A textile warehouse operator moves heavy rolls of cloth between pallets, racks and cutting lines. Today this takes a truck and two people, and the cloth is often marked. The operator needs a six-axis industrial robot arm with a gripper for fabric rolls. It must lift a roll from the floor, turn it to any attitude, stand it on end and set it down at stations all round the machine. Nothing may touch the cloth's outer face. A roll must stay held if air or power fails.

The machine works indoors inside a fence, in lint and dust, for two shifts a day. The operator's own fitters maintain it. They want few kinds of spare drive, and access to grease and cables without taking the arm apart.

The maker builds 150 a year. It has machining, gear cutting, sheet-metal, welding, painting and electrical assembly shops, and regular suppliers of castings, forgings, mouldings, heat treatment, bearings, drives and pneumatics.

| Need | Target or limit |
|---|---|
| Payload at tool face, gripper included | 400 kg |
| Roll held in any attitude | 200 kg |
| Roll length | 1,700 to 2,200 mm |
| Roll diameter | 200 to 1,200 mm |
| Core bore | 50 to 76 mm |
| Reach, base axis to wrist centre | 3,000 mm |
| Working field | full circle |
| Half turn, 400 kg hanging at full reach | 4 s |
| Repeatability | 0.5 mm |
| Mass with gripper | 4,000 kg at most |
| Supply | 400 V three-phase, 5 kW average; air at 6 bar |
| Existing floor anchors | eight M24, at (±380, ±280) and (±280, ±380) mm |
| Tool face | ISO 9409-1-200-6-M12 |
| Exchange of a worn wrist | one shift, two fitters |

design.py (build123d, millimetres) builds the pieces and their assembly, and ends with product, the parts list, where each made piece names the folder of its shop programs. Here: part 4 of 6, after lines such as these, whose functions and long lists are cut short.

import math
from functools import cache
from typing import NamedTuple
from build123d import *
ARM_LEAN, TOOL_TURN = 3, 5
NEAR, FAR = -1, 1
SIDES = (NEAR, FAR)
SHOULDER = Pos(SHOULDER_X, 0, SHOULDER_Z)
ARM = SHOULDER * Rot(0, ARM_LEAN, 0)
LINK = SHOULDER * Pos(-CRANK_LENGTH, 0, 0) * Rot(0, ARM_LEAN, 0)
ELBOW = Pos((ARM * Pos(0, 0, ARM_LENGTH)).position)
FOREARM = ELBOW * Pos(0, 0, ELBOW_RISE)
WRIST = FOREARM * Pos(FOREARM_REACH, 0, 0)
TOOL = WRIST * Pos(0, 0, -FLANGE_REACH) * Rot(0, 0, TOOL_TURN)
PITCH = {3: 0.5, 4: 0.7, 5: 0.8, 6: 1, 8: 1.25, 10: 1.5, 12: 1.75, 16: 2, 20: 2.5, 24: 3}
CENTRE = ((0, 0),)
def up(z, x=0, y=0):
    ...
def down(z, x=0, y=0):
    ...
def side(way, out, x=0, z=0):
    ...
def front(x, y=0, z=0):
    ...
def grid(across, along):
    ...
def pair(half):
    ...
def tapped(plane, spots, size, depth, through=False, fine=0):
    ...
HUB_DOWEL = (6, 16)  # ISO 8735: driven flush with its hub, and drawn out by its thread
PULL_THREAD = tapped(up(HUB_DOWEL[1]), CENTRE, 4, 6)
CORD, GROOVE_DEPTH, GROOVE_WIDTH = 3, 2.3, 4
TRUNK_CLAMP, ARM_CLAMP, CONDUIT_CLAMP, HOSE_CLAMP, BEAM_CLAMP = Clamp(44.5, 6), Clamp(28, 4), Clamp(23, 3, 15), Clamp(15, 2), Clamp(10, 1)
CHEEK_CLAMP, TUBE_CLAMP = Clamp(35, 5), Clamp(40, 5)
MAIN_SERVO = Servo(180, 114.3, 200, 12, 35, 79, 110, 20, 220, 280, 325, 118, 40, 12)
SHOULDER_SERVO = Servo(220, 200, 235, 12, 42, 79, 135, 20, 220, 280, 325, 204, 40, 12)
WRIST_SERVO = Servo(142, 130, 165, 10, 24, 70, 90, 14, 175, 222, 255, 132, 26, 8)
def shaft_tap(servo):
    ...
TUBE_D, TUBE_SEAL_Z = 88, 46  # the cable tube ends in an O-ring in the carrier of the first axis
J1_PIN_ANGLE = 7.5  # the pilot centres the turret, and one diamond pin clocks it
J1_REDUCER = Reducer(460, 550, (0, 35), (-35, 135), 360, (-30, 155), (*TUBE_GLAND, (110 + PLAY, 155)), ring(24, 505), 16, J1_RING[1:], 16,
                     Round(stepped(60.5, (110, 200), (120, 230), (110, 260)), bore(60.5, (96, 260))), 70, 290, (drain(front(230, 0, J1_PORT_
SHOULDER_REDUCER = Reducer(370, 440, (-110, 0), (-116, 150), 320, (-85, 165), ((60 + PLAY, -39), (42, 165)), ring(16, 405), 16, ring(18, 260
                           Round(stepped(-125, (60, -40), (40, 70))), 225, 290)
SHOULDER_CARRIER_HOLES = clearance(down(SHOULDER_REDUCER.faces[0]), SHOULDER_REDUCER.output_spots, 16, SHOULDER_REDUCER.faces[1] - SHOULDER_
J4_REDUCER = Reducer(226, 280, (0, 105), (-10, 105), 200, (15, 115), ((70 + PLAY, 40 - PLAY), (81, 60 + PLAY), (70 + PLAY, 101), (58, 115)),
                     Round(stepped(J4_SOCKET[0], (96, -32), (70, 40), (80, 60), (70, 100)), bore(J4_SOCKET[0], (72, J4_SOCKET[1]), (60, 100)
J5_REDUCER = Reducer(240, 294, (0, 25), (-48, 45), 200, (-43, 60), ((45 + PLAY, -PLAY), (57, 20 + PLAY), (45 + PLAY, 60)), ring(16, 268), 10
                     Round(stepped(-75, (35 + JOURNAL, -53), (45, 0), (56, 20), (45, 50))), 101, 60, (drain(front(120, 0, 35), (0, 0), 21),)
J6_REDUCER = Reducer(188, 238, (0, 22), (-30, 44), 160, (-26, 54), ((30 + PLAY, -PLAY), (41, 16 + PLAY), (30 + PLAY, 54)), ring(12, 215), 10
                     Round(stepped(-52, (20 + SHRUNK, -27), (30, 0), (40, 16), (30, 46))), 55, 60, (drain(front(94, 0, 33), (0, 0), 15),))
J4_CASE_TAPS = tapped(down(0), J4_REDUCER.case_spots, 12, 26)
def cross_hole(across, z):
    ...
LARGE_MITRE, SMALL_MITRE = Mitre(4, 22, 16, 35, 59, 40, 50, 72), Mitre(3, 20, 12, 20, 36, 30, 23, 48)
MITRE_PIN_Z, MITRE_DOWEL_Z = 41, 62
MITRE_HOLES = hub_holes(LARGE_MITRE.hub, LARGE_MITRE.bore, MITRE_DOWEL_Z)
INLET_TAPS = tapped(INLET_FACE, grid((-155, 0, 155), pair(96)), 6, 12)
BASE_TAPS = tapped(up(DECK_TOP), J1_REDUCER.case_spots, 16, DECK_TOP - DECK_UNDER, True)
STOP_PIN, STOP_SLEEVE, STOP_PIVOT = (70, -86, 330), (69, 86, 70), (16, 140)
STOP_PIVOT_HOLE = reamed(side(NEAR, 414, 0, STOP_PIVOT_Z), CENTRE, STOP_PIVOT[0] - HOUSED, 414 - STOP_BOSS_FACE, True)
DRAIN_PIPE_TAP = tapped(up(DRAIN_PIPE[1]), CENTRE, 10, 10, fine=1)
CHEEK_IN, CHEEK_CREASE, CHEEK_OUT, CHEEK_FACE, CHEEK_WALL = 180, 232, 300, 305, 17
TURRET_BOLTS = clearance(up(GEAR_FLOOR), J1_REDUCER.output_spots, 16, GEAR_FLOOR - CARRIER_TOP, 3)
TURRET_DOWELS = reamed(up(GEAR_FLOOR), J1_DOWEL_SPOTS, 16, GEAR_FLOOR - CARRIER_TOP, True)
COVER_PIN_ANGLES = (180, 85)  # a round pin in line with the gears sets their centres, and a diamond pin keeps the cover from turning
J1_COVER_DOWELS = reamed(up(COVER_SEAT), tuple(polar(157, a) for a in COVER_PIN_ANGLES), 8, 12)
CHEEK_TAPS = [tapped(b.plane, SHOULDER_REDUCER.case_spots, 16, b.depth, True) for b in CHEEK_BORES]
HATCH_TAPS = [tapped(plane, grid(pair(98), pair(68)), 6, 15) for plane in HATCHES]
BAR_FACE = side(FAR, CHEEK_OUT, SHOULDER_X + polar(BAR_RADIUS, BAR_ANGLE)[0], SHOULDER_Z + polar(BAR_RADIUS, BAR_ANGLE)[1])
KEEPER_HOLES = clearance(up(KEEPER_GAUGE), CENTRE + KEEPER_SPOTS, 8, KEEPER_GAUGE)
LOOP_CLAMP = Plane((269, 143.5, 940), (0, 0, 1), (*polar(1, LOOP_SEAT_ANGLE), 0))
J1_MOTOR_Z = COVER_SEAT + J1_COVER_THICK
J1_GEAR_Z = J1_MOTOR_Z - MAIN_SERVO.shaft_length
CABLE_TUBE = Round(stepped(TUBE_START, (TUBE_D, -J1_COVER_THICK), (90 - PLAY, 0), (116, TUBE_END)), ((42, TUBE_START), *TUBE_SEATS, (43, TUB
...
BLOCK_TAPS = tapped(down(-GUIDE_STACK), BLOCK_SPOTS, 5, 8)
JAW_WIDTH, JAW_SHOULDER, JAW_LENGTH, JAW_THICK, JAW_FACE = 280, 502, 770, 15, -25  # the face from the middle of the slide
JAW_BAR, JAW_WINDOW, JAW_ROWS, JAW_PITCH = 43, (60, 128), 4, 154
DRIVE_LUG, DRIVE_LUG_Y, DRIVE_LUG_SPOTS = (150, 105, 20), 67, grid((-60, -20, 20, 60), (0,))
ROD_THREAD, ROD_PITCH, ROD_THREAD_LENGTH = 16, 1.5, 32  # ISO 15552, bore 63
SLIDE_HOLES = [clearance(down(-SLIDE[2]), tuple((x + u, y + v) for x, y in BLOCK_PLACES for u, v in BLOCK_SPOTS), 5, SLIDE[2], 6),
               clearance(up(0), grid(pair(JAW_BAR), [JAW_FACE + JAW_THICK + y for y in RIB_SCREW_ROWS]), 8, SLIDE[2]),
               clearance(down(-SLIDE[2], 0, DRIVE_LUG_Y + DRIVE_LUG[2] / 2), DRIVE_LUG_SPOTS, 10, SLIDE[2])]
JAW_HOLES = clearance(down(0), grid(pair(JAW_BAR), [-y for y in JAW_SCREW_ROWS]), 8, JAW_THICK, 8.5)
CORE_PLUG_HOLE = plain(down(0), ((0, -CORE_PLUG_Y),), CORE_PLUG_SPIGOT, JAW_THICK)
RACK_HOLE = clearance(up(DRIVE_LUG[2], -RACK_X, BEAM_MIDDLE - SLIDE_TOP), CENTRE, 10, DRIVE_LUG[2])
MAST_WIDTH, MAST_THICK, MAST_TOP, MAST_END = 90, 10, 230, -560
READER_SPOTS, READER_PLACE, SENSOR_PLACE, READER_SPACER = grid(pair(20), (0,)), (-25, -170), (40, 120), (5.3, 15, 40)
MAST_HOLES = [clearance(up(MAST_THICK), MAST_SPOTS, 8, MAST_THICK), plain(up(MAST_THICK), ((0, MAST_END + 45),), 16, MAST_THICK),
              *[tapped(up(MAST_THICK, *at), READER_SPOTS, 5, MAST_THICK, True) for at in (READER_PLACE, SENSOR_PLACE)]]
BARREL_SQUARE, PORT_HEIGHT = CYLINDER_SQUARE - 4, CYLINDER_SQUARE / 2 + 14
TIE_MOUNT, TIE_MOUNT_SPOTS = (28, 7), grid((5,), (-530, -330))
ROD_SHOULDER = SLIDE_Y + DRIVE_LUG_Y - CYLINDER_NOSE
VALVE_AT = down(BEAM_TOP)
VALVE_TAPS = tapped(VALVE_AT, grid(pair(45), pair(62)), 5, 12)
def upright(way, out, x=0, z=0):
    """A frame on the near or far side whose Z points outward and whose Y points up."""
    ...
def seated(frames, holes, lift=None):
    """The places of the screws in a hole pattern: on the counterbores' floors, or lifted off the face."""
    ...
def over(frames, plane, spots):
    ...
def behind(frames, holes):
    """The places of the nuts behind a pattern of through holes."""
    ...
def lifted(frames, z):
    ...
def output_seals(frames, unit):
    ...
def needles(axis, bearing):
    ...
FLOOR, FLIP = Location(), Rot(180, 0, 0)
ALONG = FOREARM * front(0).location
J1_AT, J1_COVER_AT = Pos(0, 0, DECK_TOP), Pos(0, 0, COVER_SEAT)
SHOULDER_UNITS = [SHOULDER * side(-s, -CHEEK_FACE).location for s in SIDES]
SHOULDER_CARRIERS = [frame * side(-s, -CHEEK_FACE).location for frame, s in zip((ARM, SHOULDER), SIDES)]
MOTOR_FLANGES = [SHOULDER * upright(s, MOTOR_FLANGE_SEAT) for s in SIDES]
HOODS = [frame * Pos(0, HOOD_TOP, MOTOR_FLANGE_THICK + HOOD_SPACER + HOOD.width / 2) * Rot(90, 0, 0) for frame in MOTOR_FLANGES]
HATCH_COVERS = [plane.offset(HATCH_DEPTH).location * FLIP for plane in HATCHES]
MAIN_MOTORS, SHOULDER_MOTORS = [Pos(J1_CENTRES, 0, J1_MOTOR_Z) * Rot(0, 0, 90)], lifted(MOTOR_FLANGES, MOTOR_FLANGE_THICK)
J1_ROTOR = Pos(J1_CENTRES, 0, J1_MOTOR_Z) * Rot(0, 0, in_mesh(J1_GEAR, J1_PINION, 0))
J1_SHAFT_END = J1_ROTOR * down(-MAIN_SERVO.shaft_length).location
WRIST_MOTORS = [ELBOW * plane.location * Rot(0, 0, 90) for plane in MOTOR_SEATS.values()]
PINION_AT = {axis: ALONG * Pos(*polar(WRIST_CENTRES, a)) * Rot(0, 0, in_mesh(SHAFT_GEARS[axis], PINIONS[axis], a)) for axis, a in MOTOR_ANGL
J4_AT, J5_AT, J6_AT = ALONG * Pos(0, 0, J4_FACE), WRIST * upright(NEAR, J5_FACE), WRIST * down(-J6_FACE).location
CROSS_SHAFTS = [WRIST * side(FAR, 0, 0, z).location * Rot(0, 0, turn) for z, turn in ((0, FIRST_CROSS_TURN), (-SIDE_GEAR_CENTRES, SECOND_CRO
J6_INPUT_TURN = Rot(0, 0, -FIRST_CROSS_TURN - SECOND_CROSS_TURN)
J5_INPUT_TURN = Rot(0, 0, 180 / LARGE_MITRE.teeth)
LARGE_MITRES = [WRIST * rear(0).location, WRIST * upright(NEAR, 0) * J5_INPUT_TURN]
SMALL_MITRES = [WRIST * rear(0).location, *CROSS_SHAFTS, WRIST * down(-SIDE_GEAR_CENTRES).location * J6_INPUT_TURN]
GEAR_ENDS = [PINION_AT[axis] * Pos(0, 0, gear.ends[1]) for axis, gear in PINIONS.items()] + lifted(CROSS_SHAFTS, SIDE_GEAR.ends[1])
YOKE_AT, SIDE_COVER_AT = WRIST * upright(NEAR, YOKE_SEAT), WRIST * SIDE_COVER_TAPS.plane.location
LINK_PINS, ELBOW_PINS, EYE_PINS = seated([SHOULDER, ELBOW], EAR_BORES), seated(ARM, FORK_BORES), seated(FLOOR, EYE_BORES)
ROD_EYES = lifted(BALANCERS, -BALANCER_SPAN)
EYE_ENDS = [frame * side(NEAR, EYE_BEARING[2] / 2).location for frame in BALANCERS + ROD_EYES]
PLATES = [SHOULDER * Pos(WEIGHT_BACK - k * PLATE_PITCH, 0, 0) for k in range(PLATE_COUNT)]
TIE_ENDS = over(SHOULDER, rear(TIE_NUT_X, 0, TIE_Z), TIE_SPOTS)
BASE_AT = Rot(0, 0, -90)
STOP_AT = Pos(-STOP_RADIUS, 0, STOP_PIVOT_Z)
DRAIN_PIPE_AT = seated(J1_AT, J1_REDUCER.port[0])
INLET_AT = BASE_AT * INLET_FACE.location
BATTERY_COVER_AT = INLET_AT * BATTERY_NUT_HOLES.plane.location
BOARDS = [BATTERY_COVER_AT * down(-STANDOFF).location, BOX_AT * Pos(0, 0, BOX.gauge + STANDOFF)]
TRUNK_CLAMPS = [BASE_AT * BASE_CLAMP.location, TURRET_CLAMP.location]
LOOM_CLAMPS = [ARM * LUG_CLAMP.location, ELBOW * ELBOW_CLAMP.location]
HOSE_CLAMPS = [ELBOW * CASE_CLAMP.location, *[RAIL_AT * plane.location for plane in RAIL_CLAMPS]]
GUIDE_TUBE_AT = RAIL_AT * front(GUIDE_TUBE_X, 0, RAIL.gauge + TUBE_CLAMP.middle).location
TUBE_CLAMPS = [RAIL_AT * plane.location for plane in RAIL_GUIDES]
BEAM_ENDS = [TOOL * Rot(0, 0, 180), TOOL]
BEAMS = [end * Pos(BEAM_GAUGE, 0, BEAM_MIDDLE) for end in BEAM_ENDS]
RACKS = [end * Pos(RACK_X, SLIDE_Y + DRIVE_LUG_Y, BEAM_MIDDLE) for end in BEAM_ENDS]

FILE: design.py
JAW_PINION_AT, POST_AT = TOOL * Pos(0, PINION_Y, BEAM_MIDDLE), TOOL * POST_SEAT.plane.location
BEAM_CLAMPS = [BEAMS[0] * plane.location for plane in BEAM_CLAMP_SEATS]
CONDUIT_CLAMPS = [BOX_AT * BOX_CLAMP.location, BEAMS[1] * TOOL_CLAMP.location]
MEMBERS = [TOOL * side(FAR, y, 0, BEAM_MIDDLE).location for y in MEMBER_ROWS]
CYLINDERS = [end * side(FAR, CYLINDER_NOSE, 0, BEAM_MIDDLE).location * Rot(0, 0, 90) for end in BEAM_ENDS]
GUIDES = [end * Pos(x, GUIDE_Y, BEAM_UNDER) for end in BEAM_ENDS for x in pair(BEAM_GAUGE)]
SLIDES = [end * Pos(0, SLIDE_Y, SLIDE_TOP) for end in BEAM_ENDS]
DRIVE_LUGS = [slide * upright(FAR, DRIVE_LUG_Y) for slide in SLIDES]
JAWS = [slide * upright(FAR, JAW_FACE, 0, -SLIDE[2]) for slide in SLIDES]
END_PLATES = [end * upright(FAR, BEAM_HALF, 0, BEAM_MIDDLE) for end in BEAM_ENDS]
MAST_AT = END_PLATES[0] * Pos(0, 0, END_PLATE[2])
OPTICS = [MAST_AT * Pos(*READER_PLACE, MAST_THICK + READER_SPACER[2]), MAST_AT * Pos(*SENSOR_PLACE, MAST_THICK)]

AT = {
    "Base": [BASE_AT],
    "Stop pin": [STOP_AT],
    "Stop sleeve": lifted([STOP_AT], STOP_PIN[2] - STOP_SLEEVE[2]),
    "Stop pivot": seated(BASE_AT, STOP_PIVOT_HOLE, 2 - STOP_PIVOT_HOLE.depth),
    "J1 reducer case": [J1_AT],
    "J1 reducer carrier": [J1_AT],
    "J1 reducer input": [J1_AT],
    "J1 reducer seal": over(J1_AT, J1_REDUCER.seal_face.offset(-GROOVE_DEPTH / 2), CENTRE),
    "Cable tube seal": lifted([J1_AT], TUBE_SEAL_Z),
    "Carrier seal": output_seals([J1_AT], J1_REDUCER) + output_seals(SHOULDER_UNITS, SHOULDER_REDUCER),
    "J1 case screw": seated(FLOOR, BASE_TAPS, J1_REDUCER.flange[1]),
    "Turret": [FLOOR],
    "Turret screw": seated(FLOOR, TURRET_BOLTS),
    "Turret dowel": [seat * Rot(0, 0, J1_PIN_ANGLE + 90) for seat in seated(FLOOR, TURRET_DOWELS, -TURRET_DOWELS.depth)],
    "J1 centre gear": [Pos(0, 0, J1_GEAR_Z)],
    "J1 pinion": lifted([J1_ROTOR], -MAIN_SERVO.shaft_length),
    "J1 pinion washer": [J1_SHAFT_END],
    "J1 pinion screw": lifted([J1_SHAFT_END], 4),
    "J1 gear cover": [J1_COVER_AT],
    "Cover dowel": seated(FLOOR, J1_COVER_DOWELS, -11)[:1],
    "Diamond pin": [seated(FLOOR, J1_COVER_DOWELS, 0)[1] * Rot(0, 0, sum(COVER_PIN_ANGLES) / 2)],
    "Gear cover screw": seated(J1_COVER_AT, J1_COVER_HOLES[0]),
    "Cable tube": [Pos(0, 0, J1_MOTOR_Z)],
    "Cable tube screw": seated(Pos(0, 0, J1_MOTOR_Z), CABLE_TUBE_HOLES),
    "Tube liner": [down(J1_MOTOR_Z + CABLE_TUBE.outer[-1][1]).location, Pos(0, 0, J1_MOTOR_Z + CABLE_TUBE.outer[0][1])],
    "Main motor stator": MAIN_MOTORS,
    "Main motor rotor": [J1_ROTOR],
    "Main motor brake": MAIN_MOTORS,
    "Main motor encoder": MAIN_MOTORS,
    "Shoulder motor stator": SHOULDER_MOTORS,
    "Shoulder motor rotor": [SHOULDER * side(s, MOTOR_FACE).location for s in SIDES],
    "Shoulder motor brake": SHOULDER_MOTORS,
    "Shoulder motor encoder": SHOULDER_MOTORS,
    "Wrist motor stator": WRIST_MOTORS,
    "Wrist motor rotor": [frame * Pos(0, 0, CASE_BACK) * FLIP for frame in PINION_AT.values()],
    "Wrist motor brake": WRIST_MOTORS,
    "Wrist motor encoder": WRIST_MOTORS,
    "Motor seal": lifted(MAIN_MOTORS, GROOVE_DEPTH / 2),
    "Shoulder motor seal": lifted(SHOULDER_MOTORS, GROOVE_DEPTH / 2),
    "Wrist motor seal": lifted(WRIST_MOTORS, GROOVE_DEPTH / 2),
    "Main motor screw": over(MAIN_MOTORS, up(MAIN_SERVO.flange), MAIN_SERVO.spots) + over(SHOULDER_MOTORS, up(SHOULDER_SERVO.flange), SHOULDER_SERVO.spots),
    "Input gear screw": lifted(SHOULDER_UNITS, SHOULDER_REDUCER.input.outer[-1][1]),
    "Wrist motor screw": over(WRIST_MOTORS, up(WRIST_SERVO.flange), WRIST_SERVO.spots),
    "Shoulder reducer case": SHOULDER_UNITS,
    "Shoulder reducer carrier": SHOULDER_CARRIERS,
    "Shoulder reducer input": SHOULDER_UNITS,
    "Shoulder reducer seal": over(SHOULDER_UNITS, SHOULDER_REDUCER.seal_face.offset(-GROOVE_DEPTH / 2), CENTRE),
    "Shoulder carrier screw": seated(SHOULDER_CARRIERS, SHOULDER_CARRIER_HOLES),
    "Motor flange seal": lifted(SHOULDER_UNITS, SHOULDER_REDUCER.flange[0] + GROOVE_DEPTH / 2),
    "Motor flange": MOTOR_FLANGES,
    "Shoulder case screw": seated(FLOOR, CHEEK_TAPS, MOTOR_FACE - CHEEK_FACE),
    "Motor hood": HOODS,
    "Hood spacer": over(MOTOR_FLANGES, up(MOTOR_FLANGE_THICK), grid(pair(HOOD_SCREW_X), (HOOD_SCREW_Z,))),
    "Hood screw": seated(HOODS, HOOD_HOLES[0]._replace(plane=HOOD_HOLES[0].plane.offset(-HOOD.gauge).reverse())),
    "Hatch cover": HATCH_COVERS,
    "Hatch spacer": seated(FLOOR, HATCH_TAPS),
    "Hatch screw": seated(FLOOR, HATCH_TAPS, HATCH_DEPTH),
    "Hatch grommet": over(HATCH_COVERS, HATCH_OUTLET, CENTRE),
    "Box grommet": over(BOX_AT, up(0), BOX_GROMMETS),
    "Shoulder buffer": [BAR_FACE.offset(-CHEEK_OUT - CHEEK_IN).location],
    "Stop bar": [BAR_FACE.location],
    "Bar keeper": [BAR_FACE.location],
    "Keeper screw": seated(BAR_FACE.location, KEEPER_HOLES),
    "Grease nipple": seated(J1_COVER_AT, J1_NIPPLE) + behind(MOTOR_FLANGES, [SHOULDER_NIPPLE]) + seated(ELBOW, CASE_NIPPLE) + seated(SIDE_COVER_AT, SIDE_NIPPLE) + seated(J4_AT, J4_REDUCER.port[0])
                     + seated(LINK_PINS, PIN_NIPPLE) + seated(WRIST, [WRIST_NIPPLE, BARREL_NIPPLE]),

    "Drain plug": seated(J1_COVER_AT, J1_DRAIN) + seated(MOTOR_FLANGES, SHOULDER_DRAIN) + seated(ELBOW, CASE_DRAIN) + seated(WRIST, WRIST_DRAIN) + seated(FOREARM, NOSE_DRAIN)
                  + seated(J5_AT, J5_REDUCER.port[0]) + seated(J6_AT, J6_REDUCER.port[0], 2) + seated(DRAIN_PIPE_AT, DRAIN_PIPE_TAP) + seated(SIDE_COVER_AT, SIDE_DRAIN, 2),
    "Drain pipe": DRAIN_PIPE_AT,
    "Lower arm": [ARM],
    "Crank": [SHOULDER],
    "Crank bearing inner ring": seated(ARM, ARM_BEARING_SEAT, -CRANK_BEARING[2]),
    "Crank bearing outer ring": seated(ARM, ARM_BEARING_SEAT, -CRANK_BEARING[2]),
    "Counterweight": [SHOULDER],
    "Counterweight screw": seated(SHOULDER, SHOE_HOLES),
    "Weight plate": PLATES,
    "Weight spacer": over(PLATES[1:], front(0, 0, TIE_Z), TIE_SPOTS),
    "Tie rod": lifted(TIE_ENDS, 30),
    "Tie washer": TIE_ENDS,
    "Tie nut": lifted(TIE_ENDS, 4),
    "Link": [LINK],
    "Link bearing inner ring": seated(LINK, LINK_SEATS, -LINK_BEARING[2]),
    "Link bearing outer ring": seated(LINK, LINK_SEATS, -LINK_BEARING[2]),
    "Link pin": LINK_PINS,
    "Link pin shim": LINK_PINS,
    "Link pin screw": seated(LINK_PINS, LINK_PIN_HOLES),
    "Elbow housing": [ELBOW],
    "Elbow bearing inner ring": seated(ELBOW, ELBOW_SEATS, -ELBOW_BEARING[2]),
    "Elbow bearing outer ring": seated(ELBOW, ELBOW_SEATS, -ELBOW_BEARING[2]),
    "Elbow pin": ELBOW_PINS,
    "Elbow pin shim": ELBOW_PINS,
    "Elbow pin screw": seated(ELBOW_PINS, ELBOW_PIN_HOLES[0]),
    "Eye pin": EYE_PINS,
    "Eye bearing inner ring": lifted(EYE_ENDS, -EYE_BEARING[2]),
    "Eye bearing outer ring": lifted(EYE_ENDS, -EYE_BEARING[2]),
    "Eye washer": EYE_ENDS,
    "Trunnion screw": lifted(EYE_ENDS[:2], THICK_WASHER[2]),
    "Eye pin screw": lifted(EYE_ENDS[2:], THICK_WASHER[2]),
    "Balancer can": BALANCERS,
    "Balancer head": BALANCERS,
    "Balancer lug": BALANCERS,
    "Balancer flange": BALANCERS,
    "Balancer cap": BALANCERS,
    "Lug screw": seated(BALANCERS, CAN_HEAD_HOLES),
    "Balancer cap screw": seated(BALANCERS, CAN_CAP_HOLES),
    "Guide bush": BALANCERS,
    "Balancer piston": lifted(BALANCERS, PISTON_Z),
    "Balancer rod": ROD_EYES,
    "Rod nut": [eye * Pos(0, 0, z) for eye in ROD_EYES for z in (ROD_END - PISTON_THICK - ROD_NUT, EYE_SHANK)],
    "Rod eye": ROD_EYES,
    "Balancer spring": lifted(BALANCERS, SPRING_SEAT),
    "Middle balancer spring": lifted(BALANCERS, SPRING_SEAT),
    "Inner balancer spring": lifted(BALANCERS, SPRING_SEAT),
    "Rating plate": BALANCERS[:1],
    "Warning plate": BALANCERS[:1],
    "Forearm": [FOREARM],
    "Forearm nose": [FOREARM],
    "Nose screw": seated(FOREARM, JOINT_HOLES),
    "Nose dowel": seated(FOREARM, JOINT_DOWELS[0], 0),
    "Nose seal": seated(FOREARM, NOSE_SEATS[0], -NOSE_SEAL[2]),
    "Nose needle bearing": seated(FOREARM, NOSE_SEATS[1], -NOSE_NEEDLE[2] - 1),
    "Forearm screw": seated(FOREARM, ROOT_HOLES),
    "Root seal": lifted(behind(FOREARM, [ROOT_SEAL_SEAT]), -ROOT_SEAL[2]),
    "Root bearing inner ring": lifted([ALONG], ROOT_SPIGOT),
    "Root bearing outer ring": lifted([ALONG], ROOT_SPIGOT),
    "J4 pinion": [PINION_AT["J4"]],
    "J4 shaft gear": [ALONG],
    "J5 pinion": [PINION_AT["J5"]],
    "J5 shaft gear": [ALONG],
    "J6 pinion": [PINION_AT["J6"]],
    "J6 shaft gear": [ALONG],
    "Gear washer": GEAR_ENDS,
    "J4 pinion screw": lifted(GEAR_ENDS[:1], 3),
    "J5 pinion screw": lifted(GEAR_ENDS[1:2], 3),
    "Gear screw": lifted(GEAR_ENDS[2:], 3),
    "Outer shaft": [ALONG],
    "Middle shaft": [ALONG],
    "Inner shaft": [ALONG],
    "Outer coupling": [ALONG],
    "Middle coupling": [ALONG],
    "Inner coupling": [ALONG],
    "Middle stub": [ALONG],
    "Inner stub": [ALONG],
    "Thrust collar": lifted([ALONG], SHAFTS["J5 stub"][2] - 0.1),
    "Steady bush": lifted([ALONG], STEADY_X),
    "Hub dowel": seated(ALONG, [h for axis in ("J4", "J5") for h in GEAR_HOLES[axis] + COUPLING_HOLES[axis]], -HUB_DOWEL[1]) + seated(LARGE_MITRES, MITRE_HOLES, -HUB_DOWEL[1]),
    "Cross pin": seated(ALONG, GEAR_HOLES["J6"], -34) + seated(SMALL_MITRES, cross_hole(SMALL_MITRE.hub, MITRE_PIN_Z), -34) + seated(ALONG, COUPLING_HOLES["J6"], -32),
    "Outer needle bearing": needles("J4", OUTER_NEEDLE),
    "Inner needle bearing": needles("J5", INNER_NEEDLE) + needles("J5 stub", INNER_NEEDLE),
    "Thrust washer": [ALONG * Pos(0, 0, x + 0.05) for x in (SHAFT_GEARS["J6"].ends[1], SHAFTS["J5 stub"][3], SHAFTS["J5"][3])],
    "Outer thrust washer": [ALONG * Pos(0, 0, x + 0.05) for x in (SHAFT_GEARS["J5"].ends[1], SHAFTS["J4"][3])],
    "J4 reducer case": [J4_AT],
    "J4 reducer carrier": [J4_AT],
    "J4 reducer input": [J4_AT],
    "J4 reducer seal": over(J4_AT, J4_REDUCER.seal_face.offset(-GROOVE_DEPTH / 2), CENTRE),
    "J4 carrier seal": output_seals([J4_AT], J4_REDUCER),
    "J4 case screw": seated(FOREARM, NOSE_HOLES),
    "J4 carrier screw": over(J4_AT, down(J4_REDUCER.faces[0]), J4_REDUCER.output_spots),
    "Wrist housing": [WRIST],
    "Seal sleeve": [WRIST * side(FAR, 0).location],
    "Bevel sleeve": [WRIST * front(0).location],
    "Sleeve screw": seated(WRIST * front(0).location, SLEEVE_HOLES),
    "Sleeve bearing inner ring": [WRIST * front(x).location for x in (WRIST_SEAT + 2, SLEEVE_END - SLEEVE_BEARING[2])],
    "Sleeve bearing outer ring": [WRIST * front(x).location for x in (WRIST_SEAT + 2, SLEEVE_END - SLEEVE_BEARING[2])],
    "Mitre shim": [WRIST * front(SLEEVE_END).location],
    "Large mitre gear": LARGE_MITRES,
    "Small mitre gear": SMALL_MITRES,
    "J5 reducer case": [J5_AT],
    "J5 reducer carrier": [J5_AT],
    "J5 reducer input": [J5_AT * J5_INPUT_TURN],
    "J5 reducer seal": over(J5_AT, J5_REDUCER.seal_face.offset(-GROOVE_DEPTH / 2), CENTRE),
    "Wrist carrier seal": output_seals([J5_AT], J5_REDUCER) + output_seals([J6_AT], J6_REDUCER),
    "J5 case screw": seated(WRIST, J5_TAPS, J5_REDUCER.flange[1]),
    "Tilting body": [WRIST],
    "Trunnion seal": lifted(behind(WRIST, [SUPPORT_BORE]), -TRUNNION_SEAL[2]),
    "Support bearing inner ring": seated(WRIST, SUPPORT_BORE, -SUPPORT_BEARING[2]),
    "Support bearing outer ring": seated(WRIST, SUPPORT_BORE, -SUPPORT_BEARING[2]),
    "Cross shaft": CROSS_SHAFTS,
    "Cross bearing inner ring": [frame * Pos(0, 0, y) for frame in CROSS_SHAFTS for y in (CROSS_START, CROSS_END - CROSS_BEARING[2])],
    "Cross bearing outer ring": [frame * Pos(0, 0, y) for frame in CROSS_SHAFTS for y in (CROSS_START, CROSS_END - CROSS_BEARING[2])],
    "Wave washer": over(WRIST, side(FAR, CROSS_FLOOR + (WAVE_ROOM - WAVE_WASHER[3]) / 2), grid((0,), (0, SIDE_GEAR_CENTRES))),
    "Cross shaft shim": over(WRIST, side(FAR, CROSS_END), grid((0,), (0, SIDE_GEAR_CENTRES))),
    "Bearing retainer": [WRIST * taps.plane.location for taps in RETAINER_TAPS],
    "Retainer screw": seated(WRIST, RETAINER_TAPS, RETAINER[2]),
    "Key": [frame * KEY_SEAT.location for frame in CROSS_SHAFTS],
    "Side gear": CROSS_SHAFTS,
    "Side cover": [SIDE_COVER_AT],
    "Side cover screw": seated(WRIST, SIDE_COVER_TAPS, SIDE_COVER_GAUGE),
    "Yoke plate": [YOKE_AT],
    "J5 carrier screw": over(YOKE_AT, up(YOKE_THICK), J5_REDUCER.output_spots),
    "Yoke screw": seated(WRIST, YOKE_TAPS, YOKE_THICK),
    "Yoke dowel": seated(WRIST, YOKE_DOWELS, -26),
    "Dowel": seated(TOOL * FLIP, TOOL_FLANGE_HOLES[2], -13),
    "Wrist cap": lifted([YOKE_AT], YOKE_THICK),
    "Wrist cap screw": seated(lifted([YOKE_AT], YOKE_THICK), CAP_HOLES[1]),
    "J6 reducer case": [J6_AT],
    "J6 reducer carrier": [J6_AT * Rot(0, 0, -TOOL_TURN)],
    "J6 reducer input": [J6_AT * J6_INPUT_TURN],
    "J6 reducer seal": over(J6_AT, J6_REDUCER.seal_face.offset(-GROOVE_DEPTH / 2), CENTRE),
    "J6 case screw": seated(WRIST, J6_TAPS, J6_REDUCER.flange[1]),
    "Tool flange": [TOOL * FLIP],
    "Flange cap": [TOOL * FLIP * Pos(0, 0, -22)],
    "J6 carrier screw": seated(TOOL * FLIP, TOOL_FLANGE_HOLES[0]),
    "Equipment box": [BOX_AT],
    "Box screw": seated(FOREARM, SADDLE_TAPS, BOX.gauge),
    "Box lid": [LID_AT],
    "Lid screw": seated(BOX_AT, LID_NUT_HOLES, LID.gauge),
    "Lid nut": behind(BOX_AT, LID_NUT_HOLES),
    "Box post": over(BOX_AT, up(POST_Z), grid(pair(POST_X), (0,))),
    "Post screw": seated(BOX_AT, POST_HOLES[0]),
    "Cable rail": [RAIL_AT],
    "Rail screw": seated(BOX_AT, POST_HOLES[1], RAIL.gauge),
    "Clamp nut": behind(RAIL_AT, RAIL_HOLES[1:]) + behind(BOX_AT, BOX_HOLES[-1:]),
    "Battery board": BOARDS[:1],
    "Interface board": BOARDS[1:],
    "Board standoff": over(BOARDS, up(-STANDOFF), BOARD_SPOTS),
    "Board screw": over(BOARDS, up(1.6), BOARD_SPOTS),
    "Connector plate": [INLET_AT],
    "Connector plate screw": seated(BASE_AT, INLET_TAPS, INLET_GAUGE),
    "Battery cover": [BATTERY_COVER_AT],
    "Battery cover screw": seated(BATTERY_COVER_AT, BATTERY_COVER_HOLES[0]),
    "Battery cover nut": behind(INLET_AT, [BATTERY_NUT_HOLES]),
    "Earth screw": over(INLET_AT, up(INLET_GAUGE), EARTH_SPOTS),
    "Earth lock washer": over(INLET_AT, up(-EARTH_WASHER), EARTH_SPOTS),
    "Earth nut": over(INLET_AT, up(EARTH_SEAT), EARTH_SPOTS) + over(INLET_AT, up(EARTH_SEAT - EARTH_NUT - 1), EARTH_SPOTS),
    "Shoulder power socket": over(INLET_AT, up(0), BULKHEADS["shoulder power"][:1]),
    "Power socket": over(INLET_AT, up(0), BULKHEADS["power"][:1]),
    "Signal socket": over(INLET_AT, up(0), BULKHEADS["signal"][:1]),
    "Socket screw": seated(INLET_AT, BULKHEAD_TAPS, BULKHEAD_FLANGE),
    "User socket": over(INLET_AT, up(0), INLET_SOCKETS["user"][:1]),
    "User socket nut": over(INLET_AT, up(-5), INLET_SOCKETS["user"][:1]),
    "Air inlet": over(INLET_AT, up(0), INLET_SOCKETS["air"][:1]),
    "Air inlet nut": over(INLET_AT, up(-5), INLET_SOCKETS["air"][:1]),
    "Trunk clamp": TRUNK_CLAMPS,
    "Trunk clamp screw": seated(TRUNK_CLAMPS, TRUNK_CLAMP.screw_holes),
    "Cheek clamp": [LOOP_CLAMP.location],
    "Cheek clamp screw": seated([LOOP_CLAMP.location], CHEEK_CLAMP.screw_holes),
    "Loom clamp": LOOM_CLAMPS,
    "Loom clamp screw": seated(LOOM_CLAMPS, ARM_CLAMP.screw_holes),
    "Tube clamp": TUBE_CLAMPS,
    "Tube clamp screw": seated(TUBE_CLAMPS, TUBE_CLAMP.screw_holes),
    "Conduit clamp": CONDUIT_CLAMPS,
    "Conduit clamp screw": seated(CONDUIT_CLAMPS, CONDUIT_CLAMP.screw_holes),
    "Hose clamp": HOSE_CLAMPS,
    "Hose clamp screw": seated(HOSE_CLAMPS, HOSE_CLAMP.screw_holes),
    "Beam clamp": BEAM_CLAMPS,
    "Tie mount": over(CYLINDERS, front(BARREL_SQUARE / 2), TIE_MOUNT_SPOTS),
    "Beam clamp screw": seated(BEAM_CLAMPS, BEAM_CLAMP.screw_holes),
    "Guide tube": [GUIDE_TUBE_AT],
    "Trumpet": [GUIDE_TUBE_AT * FLIP, GUIDE_TUBE_AT * Pos(0, 0, GUIDE_TUBE[2])],
    "Adapter plate": [TOOL],
    "Centring ring": [TOOL],
    "Adapter washer": seated(TOOL, ADAPTER_HOLES[0]),
    "Adapter screw": lifted(seated(TOOL, ADAPTER_HOLES[0]), ADAPTER_WASHER[2]),
    "Beam rail": BEAMS,
    "Beam screw": seated(BEAMS, BEAM_BOLTS, ADAPTER[2] + BEAM_WASHER[2]),
    "Beam washer": seated(BEAMS, BEAM_BOLTS, ADAPTER[2]) + behind(BEAMS, [BEAM_BOLTS]),
    "Beam nut": lifted(behind(BEAMS, [BEAM_BOLTS]), BEAM_WASHER[2]),
    "Cross member": MEMBERS,
    "Member screw": seated(MEMBERS, MEMBER_TAPS[0], BEAM_WIDTH) + seated(MEMBERS, MEMBER_TAPS[1], BEAM_WIDTH),
    "Cylinder barrel": CYLINDERS,
    "Cylinder lock": CYLINDERS,
    "Cylinder rod": CYLINDERS,
    "Cylinder nut": lifted(CYLINDERS, ROD_SHOULDER + DRIVE_LUG[2]),
    "Cylinder screw": seated(CYLINDERS, CYLINDER_TAPS, MEMBER[2]),
    "Guide rail": GUIDES,
    "Guide block": over(SLIDES, up(GUIDE_STACK), BLOCK_PLACES),
    "Guide screw": seated(GUIDES, GUIDE_HOLES),
    "Slide plate": SLIDES,
    "Block screw": seated(SLIDES, SLIDE_HOLES[0]),
    "Drive lug": DRIVE_LUGS,
    "Drive lug screw": seated(SLIDES, SLIDE_HOLES[2]),
    "Jaw rack": RACKS,
    "Rack screw": seated(DRIVE_LUGS, RACK_HOLE),
    "Rack bush": [member * Pos(s * RACK_X, 0, -MEMBER[2] / 2) for k, s in enumerate(SIDES) for member in MEMBERS[k:k + 3]] + lifted([JAW_PINION_AT], JAW_PINION.ends[0]),
    "Jaw pinion": [JAW_PINION_AT],
    "Pinion post": [POST_AT],
    "Pinion washer": lifted([POST_AT], PINION_POST.outer[-1][1]),
    "Pinion post screw": lifted([POST_AT], PINION_POST.outer[-1][1] + THICK_WASHER[2]),
    "Jaw": JAWS,
    "Jaw rib": [slide * front(x, JAW_FACE + JAW_THICK, -SLIDE[2]).location for slide in SLIDES for x in pair(JAW_BAR)],
    "Core plug": seated(JAWS, CORE_PLUG_HOLE),
    "Core plug washer": behind(JAWS, [CORE_PLUG_HOLE]),
    "Core plug screw": lifted(behind(JAWS, [CORE_PLUG_HOLE]), THICK_WASHER[2]),
    "Rib screw": seated(SLIDES, SLIDE_HOLES[1]),
    "Face screw": seated(JAWS, JAW_HOLES),
    "End plate": END_PLATES,
    "End plate screw": seated(END_PLATES, END_PLATE_HOLES[0]),
    "Sensor mast": [MAST_AT],
    "Mast screw": seated(MAST_AT, MAST_HOLES[0]),
    "Code reader": OPTICS[:1],
    "Distance sensor": OPTICS[1:],
    "Optic screw": over(OPTICS[1:], up(12), READER_SPOTS),
    "Reader spacer": over(OPTICS[:1], up(-READER_SPACER[2]), READER_SPOTS),
    "Reader screw": over(OPTICS[:1], up(12), READER_SPOTS),
    "Valve terminal": [TOOL * VALVE_AT.location],
    "Valve screw": seated(TOOL, VALVE_TAPS, 10),
}

# ---------------------------------------------------------------- parts list
# All cap screws are of class 12.9.
IRON, PLATE_STEEL, SHEET_STEEL = "ductile iron", "structural steel S355", "mild steel S235"
GEAR_STEEL, PIN_STEEL, ALUMINIUM = "case-hardening steel 16MnCr5", "alloy steel 42CrMo4", "aluminium 6061-T6"
GREY_IRON, SHAFT_STEEL, GROUND_SHAFT, ACETAL, BRONZE, EXTRUSION = "cast iron", "steel C45", "hardened shaft steel", "acetal (POM)", "phosphor bronze", "aluminium 6063-T6"
YELLOW, BLACK, GREY, ANODISED = "#e6cf3a paint", "black paint", "#93a3bf paint", "anodised aluminium"
MAIN_MOTOR = "AC servo motor 7 kW, 400 V, 53 N m stall, 135 N m peak, 3000 rpm at most, with 24 V brake 70 N m, thermistor overload protection and absolute encoder"
SHOULDER_MOTOR = "AC servo motor 12.5 kW, 400 V, 80 N m stall, 200 N m peak, 3000 rpm at most, with 24 V brake 120 N m, thermistor overload protection and absolute encoder"
WRIST_MOTOR = "AC servo motor 4 kW, 400 V, 23 N m stall, 60 N m peak, 4000 rpm at most, with 24 V brake 30 N m, thermistor overload protection and absolute encoder"
J1_UNIT = "hollow cycloidal reducer 70:1, 8800 N m, with main bearings for 44000 N m and seal"  # tilted by 31,000 N m standing; in a stop by 64,000, where it may bear twice its rating
SHOULDER_UNIT = "cycloidal reducer 225:1, 14000 N m, wide discs, with main bearings for 18000 N m and seal"
J4_UNIT = "hollow cycloidal reducer 101:1, 3400 N m, with main bearings for 7000 N m and seal"
J5_UNIT = "cycloidal reducer 101:1, 3400 N m, with main bearings for 7000 N m and seal"
J6_UNIT = "cycloidal reducer 55:1, 1725 N m, with main bearings for 4000 N m and seal"
AIR_CYLINDER = "pneumatic cylinder ISO 15552, bore 63, stroke 400, 6 bar, with rod lock 3300 N, applied by spring and released by air"
LINEAR_GUIDE = "profile rail guide size 20, 640 long, with two blocks"


def threads(*patterns):
    return [{"male": False, "d": h.d, "pitch": h.pitch, "from": mouth.position, "to": end.position} for h in patterns for mouth, end in zip(h.seats(), h.seats(-h.depth))]


def stud(size, start, end, pitch=None):
    return {"male": True, "d": size, "pitch": pitch or PITCH[size], "from": [0, 0, start], "to": [0, 0, end]}


def made(folder, material, finish, **more):
    return {"folder": folder, "material": material, "finish": finish, **more}


def bought(name, finish, grams=0, *taps):
    return {"bought": name, "finish": finish, **({"grams": grams} if grams else {}), **({"threads": threads(*taps)} if taps else {})}


def locked(screw):
    """For screws that turn or shake, and for those whose threads open into a grease room, which it seals."""
    return {"bought": screw, "finish": "blackened steel, thread lock"}


def cable_clamp(clamp):
    spacer = f", on a {clamp.riser} mm spacer" if clamp.riser else ""
    return {**bought(f"cable clamp DIN 3015, group {clamp.group}, bore {clamp.bore}{spacer}", "black plastic"), "material": "PP"}


def lock_nut(size):
    return {**bought(f"lock nut M{size}x1.5", "nickel"), "threads": [{**stud(size, 0, 5, 1.5), "male": False}]}


PIECES = {
    "Base": made("base", IRON, YELLOW),
    "Stop pin": made("stop_pin", PIN_STEEL, "blackened steel"),
    "Stop sleeve": {**bought("polyurethane buffer tube 69 x 86 x 70, 95 Shore A", "black rubber"), "material": "TPU"},
    "Stop pivot": bought("hardened pull dowel pin ISO 8735 16 x 140", "steel"),
    "J1 reducer case": bought(J1_UNIT, "steel", 95000, *J1_REDUCER.port),
    "J1 reducer carrier": bought(J1_UNIT, "steel", 115000, J1_REDUCER.output_taps),
    "J1 reducer input": bought(J1_UNIT, "steel", 3000),
    "J1 reducer seal": {"bought": "ORING 463x3", "material": "rubber NBR"},
    "Cable tube seal": {"bought": "ORING 88x3", "material": "rubber NBR"},
    "Carrier seal": {"bought": "ORING 290x3", "material": "rubber NBR"},
    "J1 case screw": {"bought": "ISO4762 M16x65"},
    "Turret": made("turret", IRON, YELLOW),
    "Turret screw": locked("ISO4762 M16x60"),
    "Turret dowel": bought("hardened diamond locating pin 16 x 60", "steel"),
    "J1 centre gear": made("j1_centre_gear", GEAR_STEEL, "steel"),
    "J1 pinion": made("j1_pinion", GEAR_STEEL, "steel"),
    "J1 pinion washer": bought("washer DIN 440 M12", "zinc steel"),
    "J1 pinion screw": locked("ISO4762 M12x25"),
    "J1 gear cover": made("j1_gear_cover", PLATE_STEEL, YELLOW),
    "Cover dowel": {"bought": "ISO2338 8x24"},
    "Diamond pin": bought("hardened diamond locating pin 8 x 24", "steel"),
    "Gear cover screw": {"bought": "ISO4762 M8x25"},
    "Cable tube": made("cable_tube", PLATE_STEEL, "blackened steel"),
    "Cable tube screw": {"bought": "ISO4762 M5x16"},
    "Tube liner": made("tube_liner", ACETAL, "black plastic"),
    "Main motor stator": bought(MAIN_MOTOR, BLACK, 21000),
    "Main motor rotor": bought(MAIN_MOTOR, "steel", 12000, shaft_tap(MAIN_SERVO)),
    "Main motor brake": bought(MAIN_MOTOR, BLACK, 6000),
    "Main motor encoder": bought(MAIN_MOTOR, BLACK, 600),
    "Shoulder motor stator": bought(SHOULDER_MOTOR, BLACK, 31000),
    "Shoulder motor rotor": bought(SHOULDER_MOTOR, "steel", 18000, shaft_tap(SHOULDER_SERVO)),
    "Shoulder motor brake": bought(SHOULDER_MOTOR, BLACK, 10000),
    "Shoulder motor encoder": bought(SHOULDER_MOTOR, BLACK, 800),
    "Wrist motor stator": bought(WRIST_MOTOR, BLACK, 10300),
    "Wrist motor rotor": bought(WRIST_MOTOR, "steel", 5500, shaft_tap(WRIST_SERVO)),
    "Wrist motor brake": bought(WRIST_MOTOR, BLACK, 3100),
    "Wrist motor encoder": bought(WRIST_MOTOR, BLACK, 400),
    "Motor seal": {"bought": "ORING 118x3", "material": "rubber NBR"},
    "Shoulder motor seal": {"bought": "ORING 204x3", "material": "rubber NBR"},
    "Wrist motor seal": {"bought": "ORING 132x3", "material": "rubber NBR"},
    "Main motor screw": locked("ISO4762 M12x35"),
    "Input gear screw": locked("ISO4762 M12x150"),
    "Wrist motor screw": locked("ISO4762 M10x30"),
    "Shoulder reducer case": bought(SHOULDER_UNIT, YELLOW, 88000),

    "Shoulder reducer carrier": bought(SHOULDER_UNIT, "steel", 126000),
    "Shoulder reducer input": bought(SHOULDER_UNIT, "steel", 2000),
    "Shoulder reducer seal": {"bought": "ORING 373x3", "material": "rubber NBR"},
    "Shoulder carrier screw": locked("ISO4762 M16x200"),
    "Motor flange seal": {"bought": "ORING 373x3", "material": "rubber NBR"},
    "Motor flange": made("motor_flange", PLATE_STEEL, YELLOW),
    "Shoulder case screw": {"bought": "ISO4762 M16x160"},
    "Motor hood": made("motor_hood", SHEET_STEEL, BLACK),
    "Hood spacer": bought("spacer sleeve 8.4 x 18 x 20", "blackened steel"),
    "Hood screw": locked("ISO4762 M8x35"),
    "Hatch cover": made("hatch_cover", SHEET_STEEL, "#ddd5a4 paint"),
    "Hatch spacer": bought("spacer sleeve 6.4 x 10 x 50", "zinc steel"),
    "Hatch screw": {"bought": "ISO4762 M6x65"},
    "Hatch grommet": {**bought("split strain-relief slot grommet 42 x 42, bore 23", "black rubber"), "material": "rubber CR"},
    "Box grommet": {**bought("split strain-relief grommet 32 x 7 x 3", "black rubber"), "material": "rubber CR"},
    "Shoulder buffer": {**bought("polyurethane buffer tube 50 x 80 x 360, 95 Shore A", "black rubber"), "material": "TPU"},
    "Stop bar": made("stop_bar", PIN_STEEL, "blackened steel"),
    "Bar keeper": made("bar_keeper", SHEET_STEEL, YELLOW),
    "Keeper screw": locked("ISO4762 M8x16"),
    "Grease nipple": {**bought("grease nipple DIN 71412 M6", "zinc steel"), "threads": [stud(6, 0, -5)]},
    "Drain plug": {**bought("taper plug DIN 906 M10x1, thread lock", "zinc steel"), "threads": [stud(10, 0, -8, 1)]},
    "Drain pipe": {**bought("grease extension pipe M10x1, 190 long, thread lock", "zinc steel"), "threads": [stud(10, 0, -10, 1), *threads(DRAIN_PIPE_TAP)]},
    "Lower arm": made("lower_arm", IRON, YELLOW),
    "Crank": made("crank", IRON, YELLOW),
    "Crank bearing inner ring": bought("cylindrical roller bearing NCF 1830 V C3, 150 x 190 x 20, greased, with Nilos rings", "steel"),
    "Crank bearing outer ring": bought("cylindrical roller bearing NCF 1830 V C3, 150 x 190 x 20, greased, with Nilos rings", "steel"),
    "Counterweight": made("counterweight", GREY_IRON, YELLOW, threads=threads(TIE_TAPS, WEIGHT_TAPS)),
    "Counterweight screw": {"bought": "ISO4762 M20x70"},
    "Weight plate": made("weight_plate", GREY_IRON, YELLOW),
    "Weight spacer": made("weight_spacer", PLATE_STEEL, YELLOW),
    "Tie rod": {"bought": "ROD M24x500"},
    "Tie washer": {"bought": "ISO7089 M24"},
    "Tie nut": {"bought": "ISO4032 M24"},
    "Link": made("link", IRON, YELLOW),
    "Link bearing inner ring": bought("tapered roller bearing 32010, 50 x 80 x 20, greased, with Nilos ring", "steel"),
    "Link bearing outer ring": bought("tapered roller bearing 32010, 50 x 80 x 20, greased, with Nilos ring", "steel"),
    "Link pin": made("link_pin", PIN_STEEL, YELLOW),
    "Link pin shim": made("link_pin_shim", SHEET_STEEL, "zinc steel"),
    "Link pin screw": locked("ISO4762 M8x20"),
    "Elbow housing": made("elbow_housing", IRON, YELLOW),
    "Elbow bearing inner ring": bought("tapered roller bearing 33013, 65 x 100 x 27, greased, with Nilos ring", "steel"),
    "Elbow bearing outer ring": bought("tapered roller bearing 33013, 65 x 100 x 27, greased, with Nilos ring", "steel"),
    "Elbow pin": made("elbow_pin", PIN_STEEL, YELLOW),
    "Elbow pin shim": made("elbow_pin_shim", SHEET_STEEL, "zinc steel"),
    "Elbow pin screw": {"bought": "ISO4762 M12x35"},
    "Eye pin": made("eye_pin", PIN_STEEL, "blackened steel"),
    "Eye bearing inner ring": bought("ball bearing 6206-2RS, 30 x 62 x 16", "steel"),
    "Eye bearing outer ring": bought("ball bearing 6206-2RS, 30 x 62 x 16", "steel"),
    "Eye washer": bought("hardened thick washer DIN 6340 13", "blackened steel"),
    "Trunnion screw": locked("ISO4762 M12x20"),
    "Eye pin screw": {"bought": "ISO4762 M12x80"},
    "Balancer can": made("balancer_can", PLATE_STEEL, YELLOW),
    "Balancer head": made("balancer_head", PLATE_STEEL, YELLOW),
    "Balancer lug": made("balancer_lug", PLATE_STEEL, YELLOW),
    "Balancer flange": made("balancer_flange", PLATE_STEEL, YELLOW),
    "Balancer cap": made("balancer_cap", PLATE_STEEL, YELLOW),
    "Lug screw": locked("ISO4762 M10x30"),
    "Balancer cap screw": {"bought": "ISO4762 M6x20"},
    "Guide bush": made("guide_bush", BRONZE, "bronze"),
    "Balancer piston": made("balancer_piston", GREY_IRON, "steel", threads=threads(PISTON_TAP)),
    "Balancer rod": made("balancer_rod", SHAFT_STEEL, "chrome", threads=[stud(ROD_D, ROD_START, ROD_START + ROD_THREADS[0]), stud(ROD_D, ROD_END, ROD_END - ROD_THREADS[1])]),
    "Rod nut": {"bought": "ISO4035 M20"},
    "Rod eye": made("rod_eye", PLATE_STEEL, YELLOW, threads=threads(ROD_EYE_TAP._replace(depth=34))),
    "Balancer spring": made("balancer_spring", "spring steel", "blackened steel"),
    "Middle balancer spring": made("middle_balancer_spring", "spring steel", "blackened steel"),
    "Inner balancer spring": made("inner_balancer_spring", "spring steel", "blackened steel"),
    "Rating plate": {**bought("self-adhesive aluminium rating plate 117 x 90 x 0.8", "aluminium"), "material": "aluminium 1050-H14"},
    "Warning plate": {**bought("self-adhesive aluminium warning plate 61 x 135 x 0.8", "white paint"), "material": "aluminium 1050-H14"},
    "Forearm": made("forearm", IRON, YELLOW),
    "Forearm nose": made("forearm_nose", IRON, YELLOW),
    "Nose screw": locked("ISO4762 M12x45"),
    "Nose dowel": bought("hardened diamond locating pin 10 x 24", "steel"),
    "Nose seal": {**bought("radial shaft seal DIN 3760 A 50 x 80 x 8", "black rubber"), "material": "rubber NBR"},
    "Nose needle bearing": bought("needle bearing HK5020", "steel"),
    "Forearm screw": {"bought": "ISO4762 M16x45"},
    "Root seal": {**bought("radial shaft seal DIN 3760 A 50 x 72 x 8", "black rubber"), "material": "rubber NBR"},
    "Root bearing inner ring": bought("ball bearing 6010-2RS, 50 x 80 x 16", "steel"),
    "Root bearing outer ring": bought("ball bearing 6010-2RS, 50 x 80 x 16", "steel"),
    "J4 pinion": made("j4_pinion", GEAR_STEEL, "steel"),
    "J4 shaft gear": made("j4_shaft_gear", GEAR_STEEL, "steel"),
    "J5 pinion": made("j5_pinion", GEAR_STEEL, "steel"),
    "J5 shaft gear": made("j5_shaft_gear", GEAR_STEEL, "steel"),
    "J6 pinion": made("j6_pinion", GEAR_STEEL, "steel"),
    "J6 shaft gear": made("j6_shaft_gear", GEAR_STEEL, "steel"),
    "Gear washer": bought("washer 9 x 30 x 3", "zinc steel"),
    "J4 pinion screw": locked("ISO4762 M8x60"),
    "J5 pinion screw": locked("ISO4762 M8x25"),
    "Gear screw": locked("ISO4762 M8x16"),
    "Outer shaft": made("outer_shaft", GROUND_SHAFT, "steel"),
    "Middle shaft": made("middle_shaft", GROUND_SHAFT, "steel"),
    "Inner shaft": made("inner_shaft", GROUND_SHAFT, "steel"),
    "Outer coupling": made("outer_coupling", GEAR_STEEL, "steel"),
    "Middle coupling": made("middle_coupling", PIN_STEEL, "steel"),
    "Inner coupling": made("inner_coupling", PIN_STEEL, "steel"),
    "Middle stub": made("middle_stub", GEAR_STEEL, "steel"),
    "Inner stub": made("inner_stub", GEAR_STEEL, "steel"),
    "Thrust collar": made("thrust_collar", BRONZE, "bronze"),
    "Steady bush": made("steady_bush", BRONZE, "bronze"),
    "Hub dowel": bought("hardened pull dowel pin ISO 8735 6 m6 x 16, tapped M4", "steel", 0, PULL_THREAD),
    "Cross pin": bought("heavy coiled spring pin ISO 8748 6 x 32", "steel"),
    "Outer needle bearing": bought("needle bearing HK3520-2RS", "steel"),
    "Inner needle bearing": bought("needle bearing HK2016-2RS", "steel"),
    "Thrust washer": {**bought("bronze thrust washer 20 x 32 x 1.5", "bronze"), "material": "phosphor bronze"},
    "Outer thrust washer": {**bought("bronze thrust washer 35 x 50 x 1.5", "bronze"), "material": "phosphor bronze"},
    "J4 reducer case": bought(J4_UNIT, YELLOW, 21000, J4_CASE_TAPS, *J4_REDUCER.port),
    "J4 reducer carrier": bought(J4_UNIT, "steel", 18000),
    "J4 reducer input": bought(J4_UNIT, "steel", 2200),
    "J4 reducer seal": {"bought": "ORING 229x3", "material": "rubber NBR"},
    "J4 carrier seal": {"bought": "ORING 185x3", "material": "rubber NBR"},
    "J4 case screw": {"bought": "ISO4762 M12x45"},
    "J4 carrier screw": {"bought": "ISO4762 M12x120"},
    "Wrist housing": made("wrist_housing", IRON, YELLOW),
    "Seal sleeve": made("seal_sleeve", GEAR_STEEL, "steel"),
    "Bevel sleeve": made("bevel_sleeve", SHAFT_STEEL, "steel"),
    "Sleeve screw": locked("ISO4762 M5x16"),
    "Sleeve bearing inner ring": bought("ball bearing 6007-2RS, 35 x 62 x 14", "steel"),
    "Sleeve bearing outer ring": bought("ball bearing 6007-2RS, 35 x 62 x 14", "steel"),
    "Mitre shim": bought("shim ring DIN 988 35 x 45 x 2", "steel"),
    "Large mitre gear": bought("carburised mitre gear, module 4, 22 teeth, bore 35", "steel"),
    "Small mitre gear": bought("carburised mitre gear, module 3, 20 teeth, bore 20", "steel"),
    "J5 reducer case": bought(J5_UNIT, YELLOW, 15000, *J5_REDUCER.port),
    "J5 reducer carrier": bought(J5_UNIT, "steel", 22000, J5_REDUCER.output_taps),
    "J5 reducer input": bought(J5_UNIT, "steel", 1300),
    "J5 reducer seal": {"bought": "ORING 243x3", "material": "rubber NBR"},
    "Wrist carrier seal": {"bought": "ORING 60x3", "material": "rubber NBR"},
    "J5 case screw": {"bought": "ISO4762 M10x45"},
    "Tilting body": made("tilting_body", IRON, YELLOW),
    "Trunnion seal": {**bought("radial shaft seal DIN 3760 AS 120 x 140 x 12", "black rubber"), "material": "rubber NBR"},
    "Support bearing inner ring": bought("ball bearing 61822-2RS, 110 x 140 x 16", "steel"),
    "Support bearing outer ring": bought("ball bearing 61822-2RS, 110 x 140 x 16", "steel"),
    "Cross shaft": made("cross_shaft", PIN_STEEL, "steel"),
    "Cross bearing inner ring": bought("ball bearing 6306, 30 x 72 x 19", "steel"),
    "Cross bearing outer ring": bought("ball bearing 6306, 30 x 72 x 19", "steel"),
    "Wave washer": {**bought("wave spring washer for ball bearings 62 x 71.5 x 0.5, 4 high when free, 250 N at 2", "blackened steel"), "material": "spring steel", "flexible": True},
    "Cross shaft shim": bought("shim ring DIN 988 56 x 72 x 1", "steel"),
    "Bearing retainer": made("bearing_retainer", SHEET_STEEL, "blackened steel"),
    "Retainer screw": locked("ISO4762 M5x12"),
    "Key": bought("parallel key DIN 6885 A 8 x 7 x 25", "steel"),
    "Side gear": made("side_gear", GEAR_STEEL, "steel"),
    "Side cover": made("side_cover", PLATE_STEEL, YELLOW),
    "Side cover screw": {"bought": "ISO4762 M6x16"},
    "Yoke plate": made("yoke_plate", PLATE_STEEL, YELLOW),
    "J5 carrier screw": {"bought": "ISO4762 M12x35"},
    "Yoke screw": {"bought": "ISO4762 M16x50"},
    "Yoke dowel": bought("hardened pull dowel pin ISO 8735 20 x 50", "steel"),
    "Dowel": bought("hardened dowel pin ISO 8734 12 m6 x 30", "steel"),
    "Wrist cap": made("wrist_cap", ALUMINIUM, YELLOW),
    "Wrist cap screw": {"bought": "ISO4762 M6x30"},
    "J6 reducer case": bought(J6_UNIT, YELLOW, 8500, *J6_REDUCER.port),
    "J6 reducer carrier": bought(J6_UNIT, "steel", 12000, J6_REDUCER.output_taps),
    "J6 reducer input": bought(J6_UNIT, "steel", 500),
    "J6 reducer seal": {"bought": "ORING 191x3", "material": "rubber NBR"},
    "J6 case screw": {"bought": "ISO4762 M10x40"},
    "Tool flange": made("tool_flange", SHAFT_STEEL, "blackened steel"),
    "Flange cap": {**bought("sealing end cap 40 x 7, steel in rubber", "black rubber"), "material": "rubber NBR"},
    "J6 carrier screw": {"bought": "ISO4762 M12x30"},
    "Equipment box": made("equipment_box", SHEET_STEEL, GREY),
    "Box screw": locked("ISO4762 M8x16"),
    "Box lid": made("box_lid", SHEET_STEEL, GREY),
    "Lid screw": {"bought": "ISO4762 M5x8"},
    "Lid nut": {"bought": "CLINCH M5"},
    "Box post": made("box_post", ALUMINIUM, "aluminium"),
    "Post screw": locked("ISO4762 M6x16"),
    "Cable rail": made("cable_rail", PLATE_STEEL, GREY),
    "Rail screw": locked("ISO4762 M6x20"),
    "Clamp nut": {"bought": "ISO7040 M6"},
    "Battery board": made("battery_board", "FR4", "green"),
    "Interface board": made("interface_board", "FR4", "green"),
    "Board standoff": {**bought("hexagon standoff M3 x 10, male and female", "brass"), "threads": [stud(3, 0, -3), *threads(STANDOFF_TAP)]},
    "Board screw": {"bought": "ISO4762 M3x6"},
    "Connector plate": made("connector_plate", SHEET_STEEL, "zinc steel"),
    "Connector plate screw": {"bought": "ISO4762 M6x12"},
    "Battery cover": made("battery_cover", SHEET_STEEL, "zinc steel"),
    "Battery cover screw": {"bought": "ISO4762 M5x10"},
    "Battery cover nut": {"bought": "CLINCH M5"},
    "Earth screw": {"bought": "ISO4762 M6x20"},
    "Earth lock washer": bought("toothed lock washer DIN 6798 A 6.4", "zinc steel"),
    "Earth nut": {"bought": "ISO4032 M6"},
    "Shoulder power socket": bought("heavy-duty EMC panel socket, size 24 B, 690 V, coded, five modules: 8 contacts 70 A for 6 to 16 mm2, 6 of 16 A, and earth", "grey paint", 450),
    "Power socket": bought("heavy-duty EMC panel socket, size 24 B, 690 V, coded, six modules: 4 contacts 70 A for 6 to 16 mm2, 12 of 40 A for 1.5 to 6 mm2, 8 of 16 A, and earth", "grey paint", 450),
    "Signal socket": bought("heavy-duty panel socket, size 6 B, 250 V, 24 crimp contacts 10 A", "grey paint", 180),
    "Socket screw": {"bought": "ISO4762 M4x8"},
    "User socket": {**bought("panel socket M17, 8 pins", "nickel"), "threads": [stud(INLET_SOCKETS["user"][1], INLET_GAUGE, -SOCKET_BACK, 1.5)]},
    "User socket nut": lock_nut(INLET_SOCKETS["user"][1]),
    "Air inlet": {**bought("bulkhead push-in fitting for 8 mm hose", "nickel"), "threads": [stud(INLET_SOCKETS["air"][1], INLET_GAUGE, -SOCKET_BACK, 1.5)]},
    "Air inlet nut": lock_nut(INLET_SOCKETS["air"][1]),
    "Trunk clamp": cable_clamp(TRUNK_CLAMP),
    "Trunk clamp screw": {"bought": f"ISO4762 M6x{TRUNK_CLAMP.screw}"},
    "Cheek clamp": cable_clamp(CHEEK_CLAMP),
    "Cheek clamp screw": {"bought": f"ISO4762 M6x{CHEEK_CLAMP.screw}"},
    "Loom clamp": cable_clamp(ARM_CLAMP),
    "Loom clamp screw": {"bought": f"ISO4762 M6x{ARM_CLAMP.screw}"},
    "Tube clamp": cable_clamp(TUBE_CLAMP),
    "Tube clamp screw": {"bought": f"ISO4762 M6x{TUBE_CLAMP.screw}"},
    "Conduit clamp": cable_clamp(CONDUIT_CLAMP),
    "Conduit clamp screw": {"bought": f"ISO4762 M6x{CONDUIT_CLAMP.screw}"},
    "Hose clamp": cable_clamp(HOSE_CLAMP),
    "Hose clamp screw": {"bought": f"ISO4762 M6x{HOSE_CLAMP.screw}"},
    "Beam clamp": cable_clamp(BEAM_CLAMP),
    "Tie mount": {**bought("self-adhesive cable tie mount 28 x 28", "black plastic"), "material": "PA6"},
    "Beam clamp screw": {"bought": f"ISO4762 M6x{BEAM_CLAMP.screw}"},
    "Guide tube": made("guide_tube", ACETAL, "black plastic"),
    "Trumpet": made("trumpet", ACETAL, "black plastic"),
    "Adapter plate": made("adapter_plate", ALUMINIUM, ANODISED),
    "Centring ring": made("centring_ring", SHAFT_STEEL, "blackened steel"),
    "Adapter washer": bought("hardened washer EN 14399-6 12, 13 x 24 x 3", "blackened steel"),
    "Adapter screw": locked("ISO4762 M12x40"),
    "Beam rail": made("beam_rail", EXTRUSION, ANODISED),
    "Beam screw": {"bought": "ISO4762 M10x150"},
    "Beam washer": bought("hardened thick washer DIN 7349 10.5, 10.5 x 25 x 4", "blackened steel"),
    "Beam nut": bought("all-metal locking nut ISO 7042 M10, class 12", "blackened steel", 0, tapped(up(10), CENTRE, 10, 10)),
    "Cross member": made("cross_member", ALUMINIUM, ANODISED),
    "Member screw": {"bought": "ISO4762 M8x55"},
    "Cylinder barrel": bought(AIR_CYLINDER, "aluminium", 3200, CYLINDER_TAPS[1]),
    "Cylinder lock": bought(AIR_CYLINDER, "dark grey anodised aluminium", 2900, CYLINDER_TAPS[0]),
    "Cylinder rod": {**bought(AIR_CYLINDER, "chrome", 1750), "threads": [stud(ROD_THREAD, ROD_SHOULDER, ROD_SHOULDER + ROD_THREAD_LENGTH, ROD_PITCH)]},
    "Cylinder nut": {"bought": "ISO4035 M16x1.5"},
    "Cylinder screw": {"bought": "ISO4762 M8x35"},
    "Guide rail": bought(LINEAR_GUIDE, "blackened steel", 1400),
    "Guide block": bought(LINEAR_GUIDE, "blackened steel", 300, BLOCK_TAPS),
    "Guide screw": {"bought": "ISO4762 M5x20"},
    "Slide plate": made("slide_plate", ALUMINIUM, "dark grey anodised aluminium"),
    "Block screw": {"bought": "ISO4762 M5x16"},
    "Drive lug": made("drive_lug", ALUMINIUM, ANODISED),
    "Drive lug screw": {"bought": "ISO4762 M10x35"},
    "Jaw rack": bought("round rack, module 2, 20 x 1520, C45, end tapped M10", "blackened steel", 0, RACK_TAP),
    "Rack screw": locked("ISO4762 M10x40"),
    "Rack bush": {**bought("self-lubricating bronze bush 20 x 23 x 20", "bronze"), "material": "phosphor bronze"},
    "Jaw pinion": made("jaw_pinion", GEAR_STEEL, "steel"),
    "Pinion post": made("pinion_post", PIN_STEEL, "blackened steel"),
    "Pinion washer": bought("hardened thick washer DIN 6340 13", "blackened steel"),
    "Pinion post screw": locked("ISO4762 M12x90"),
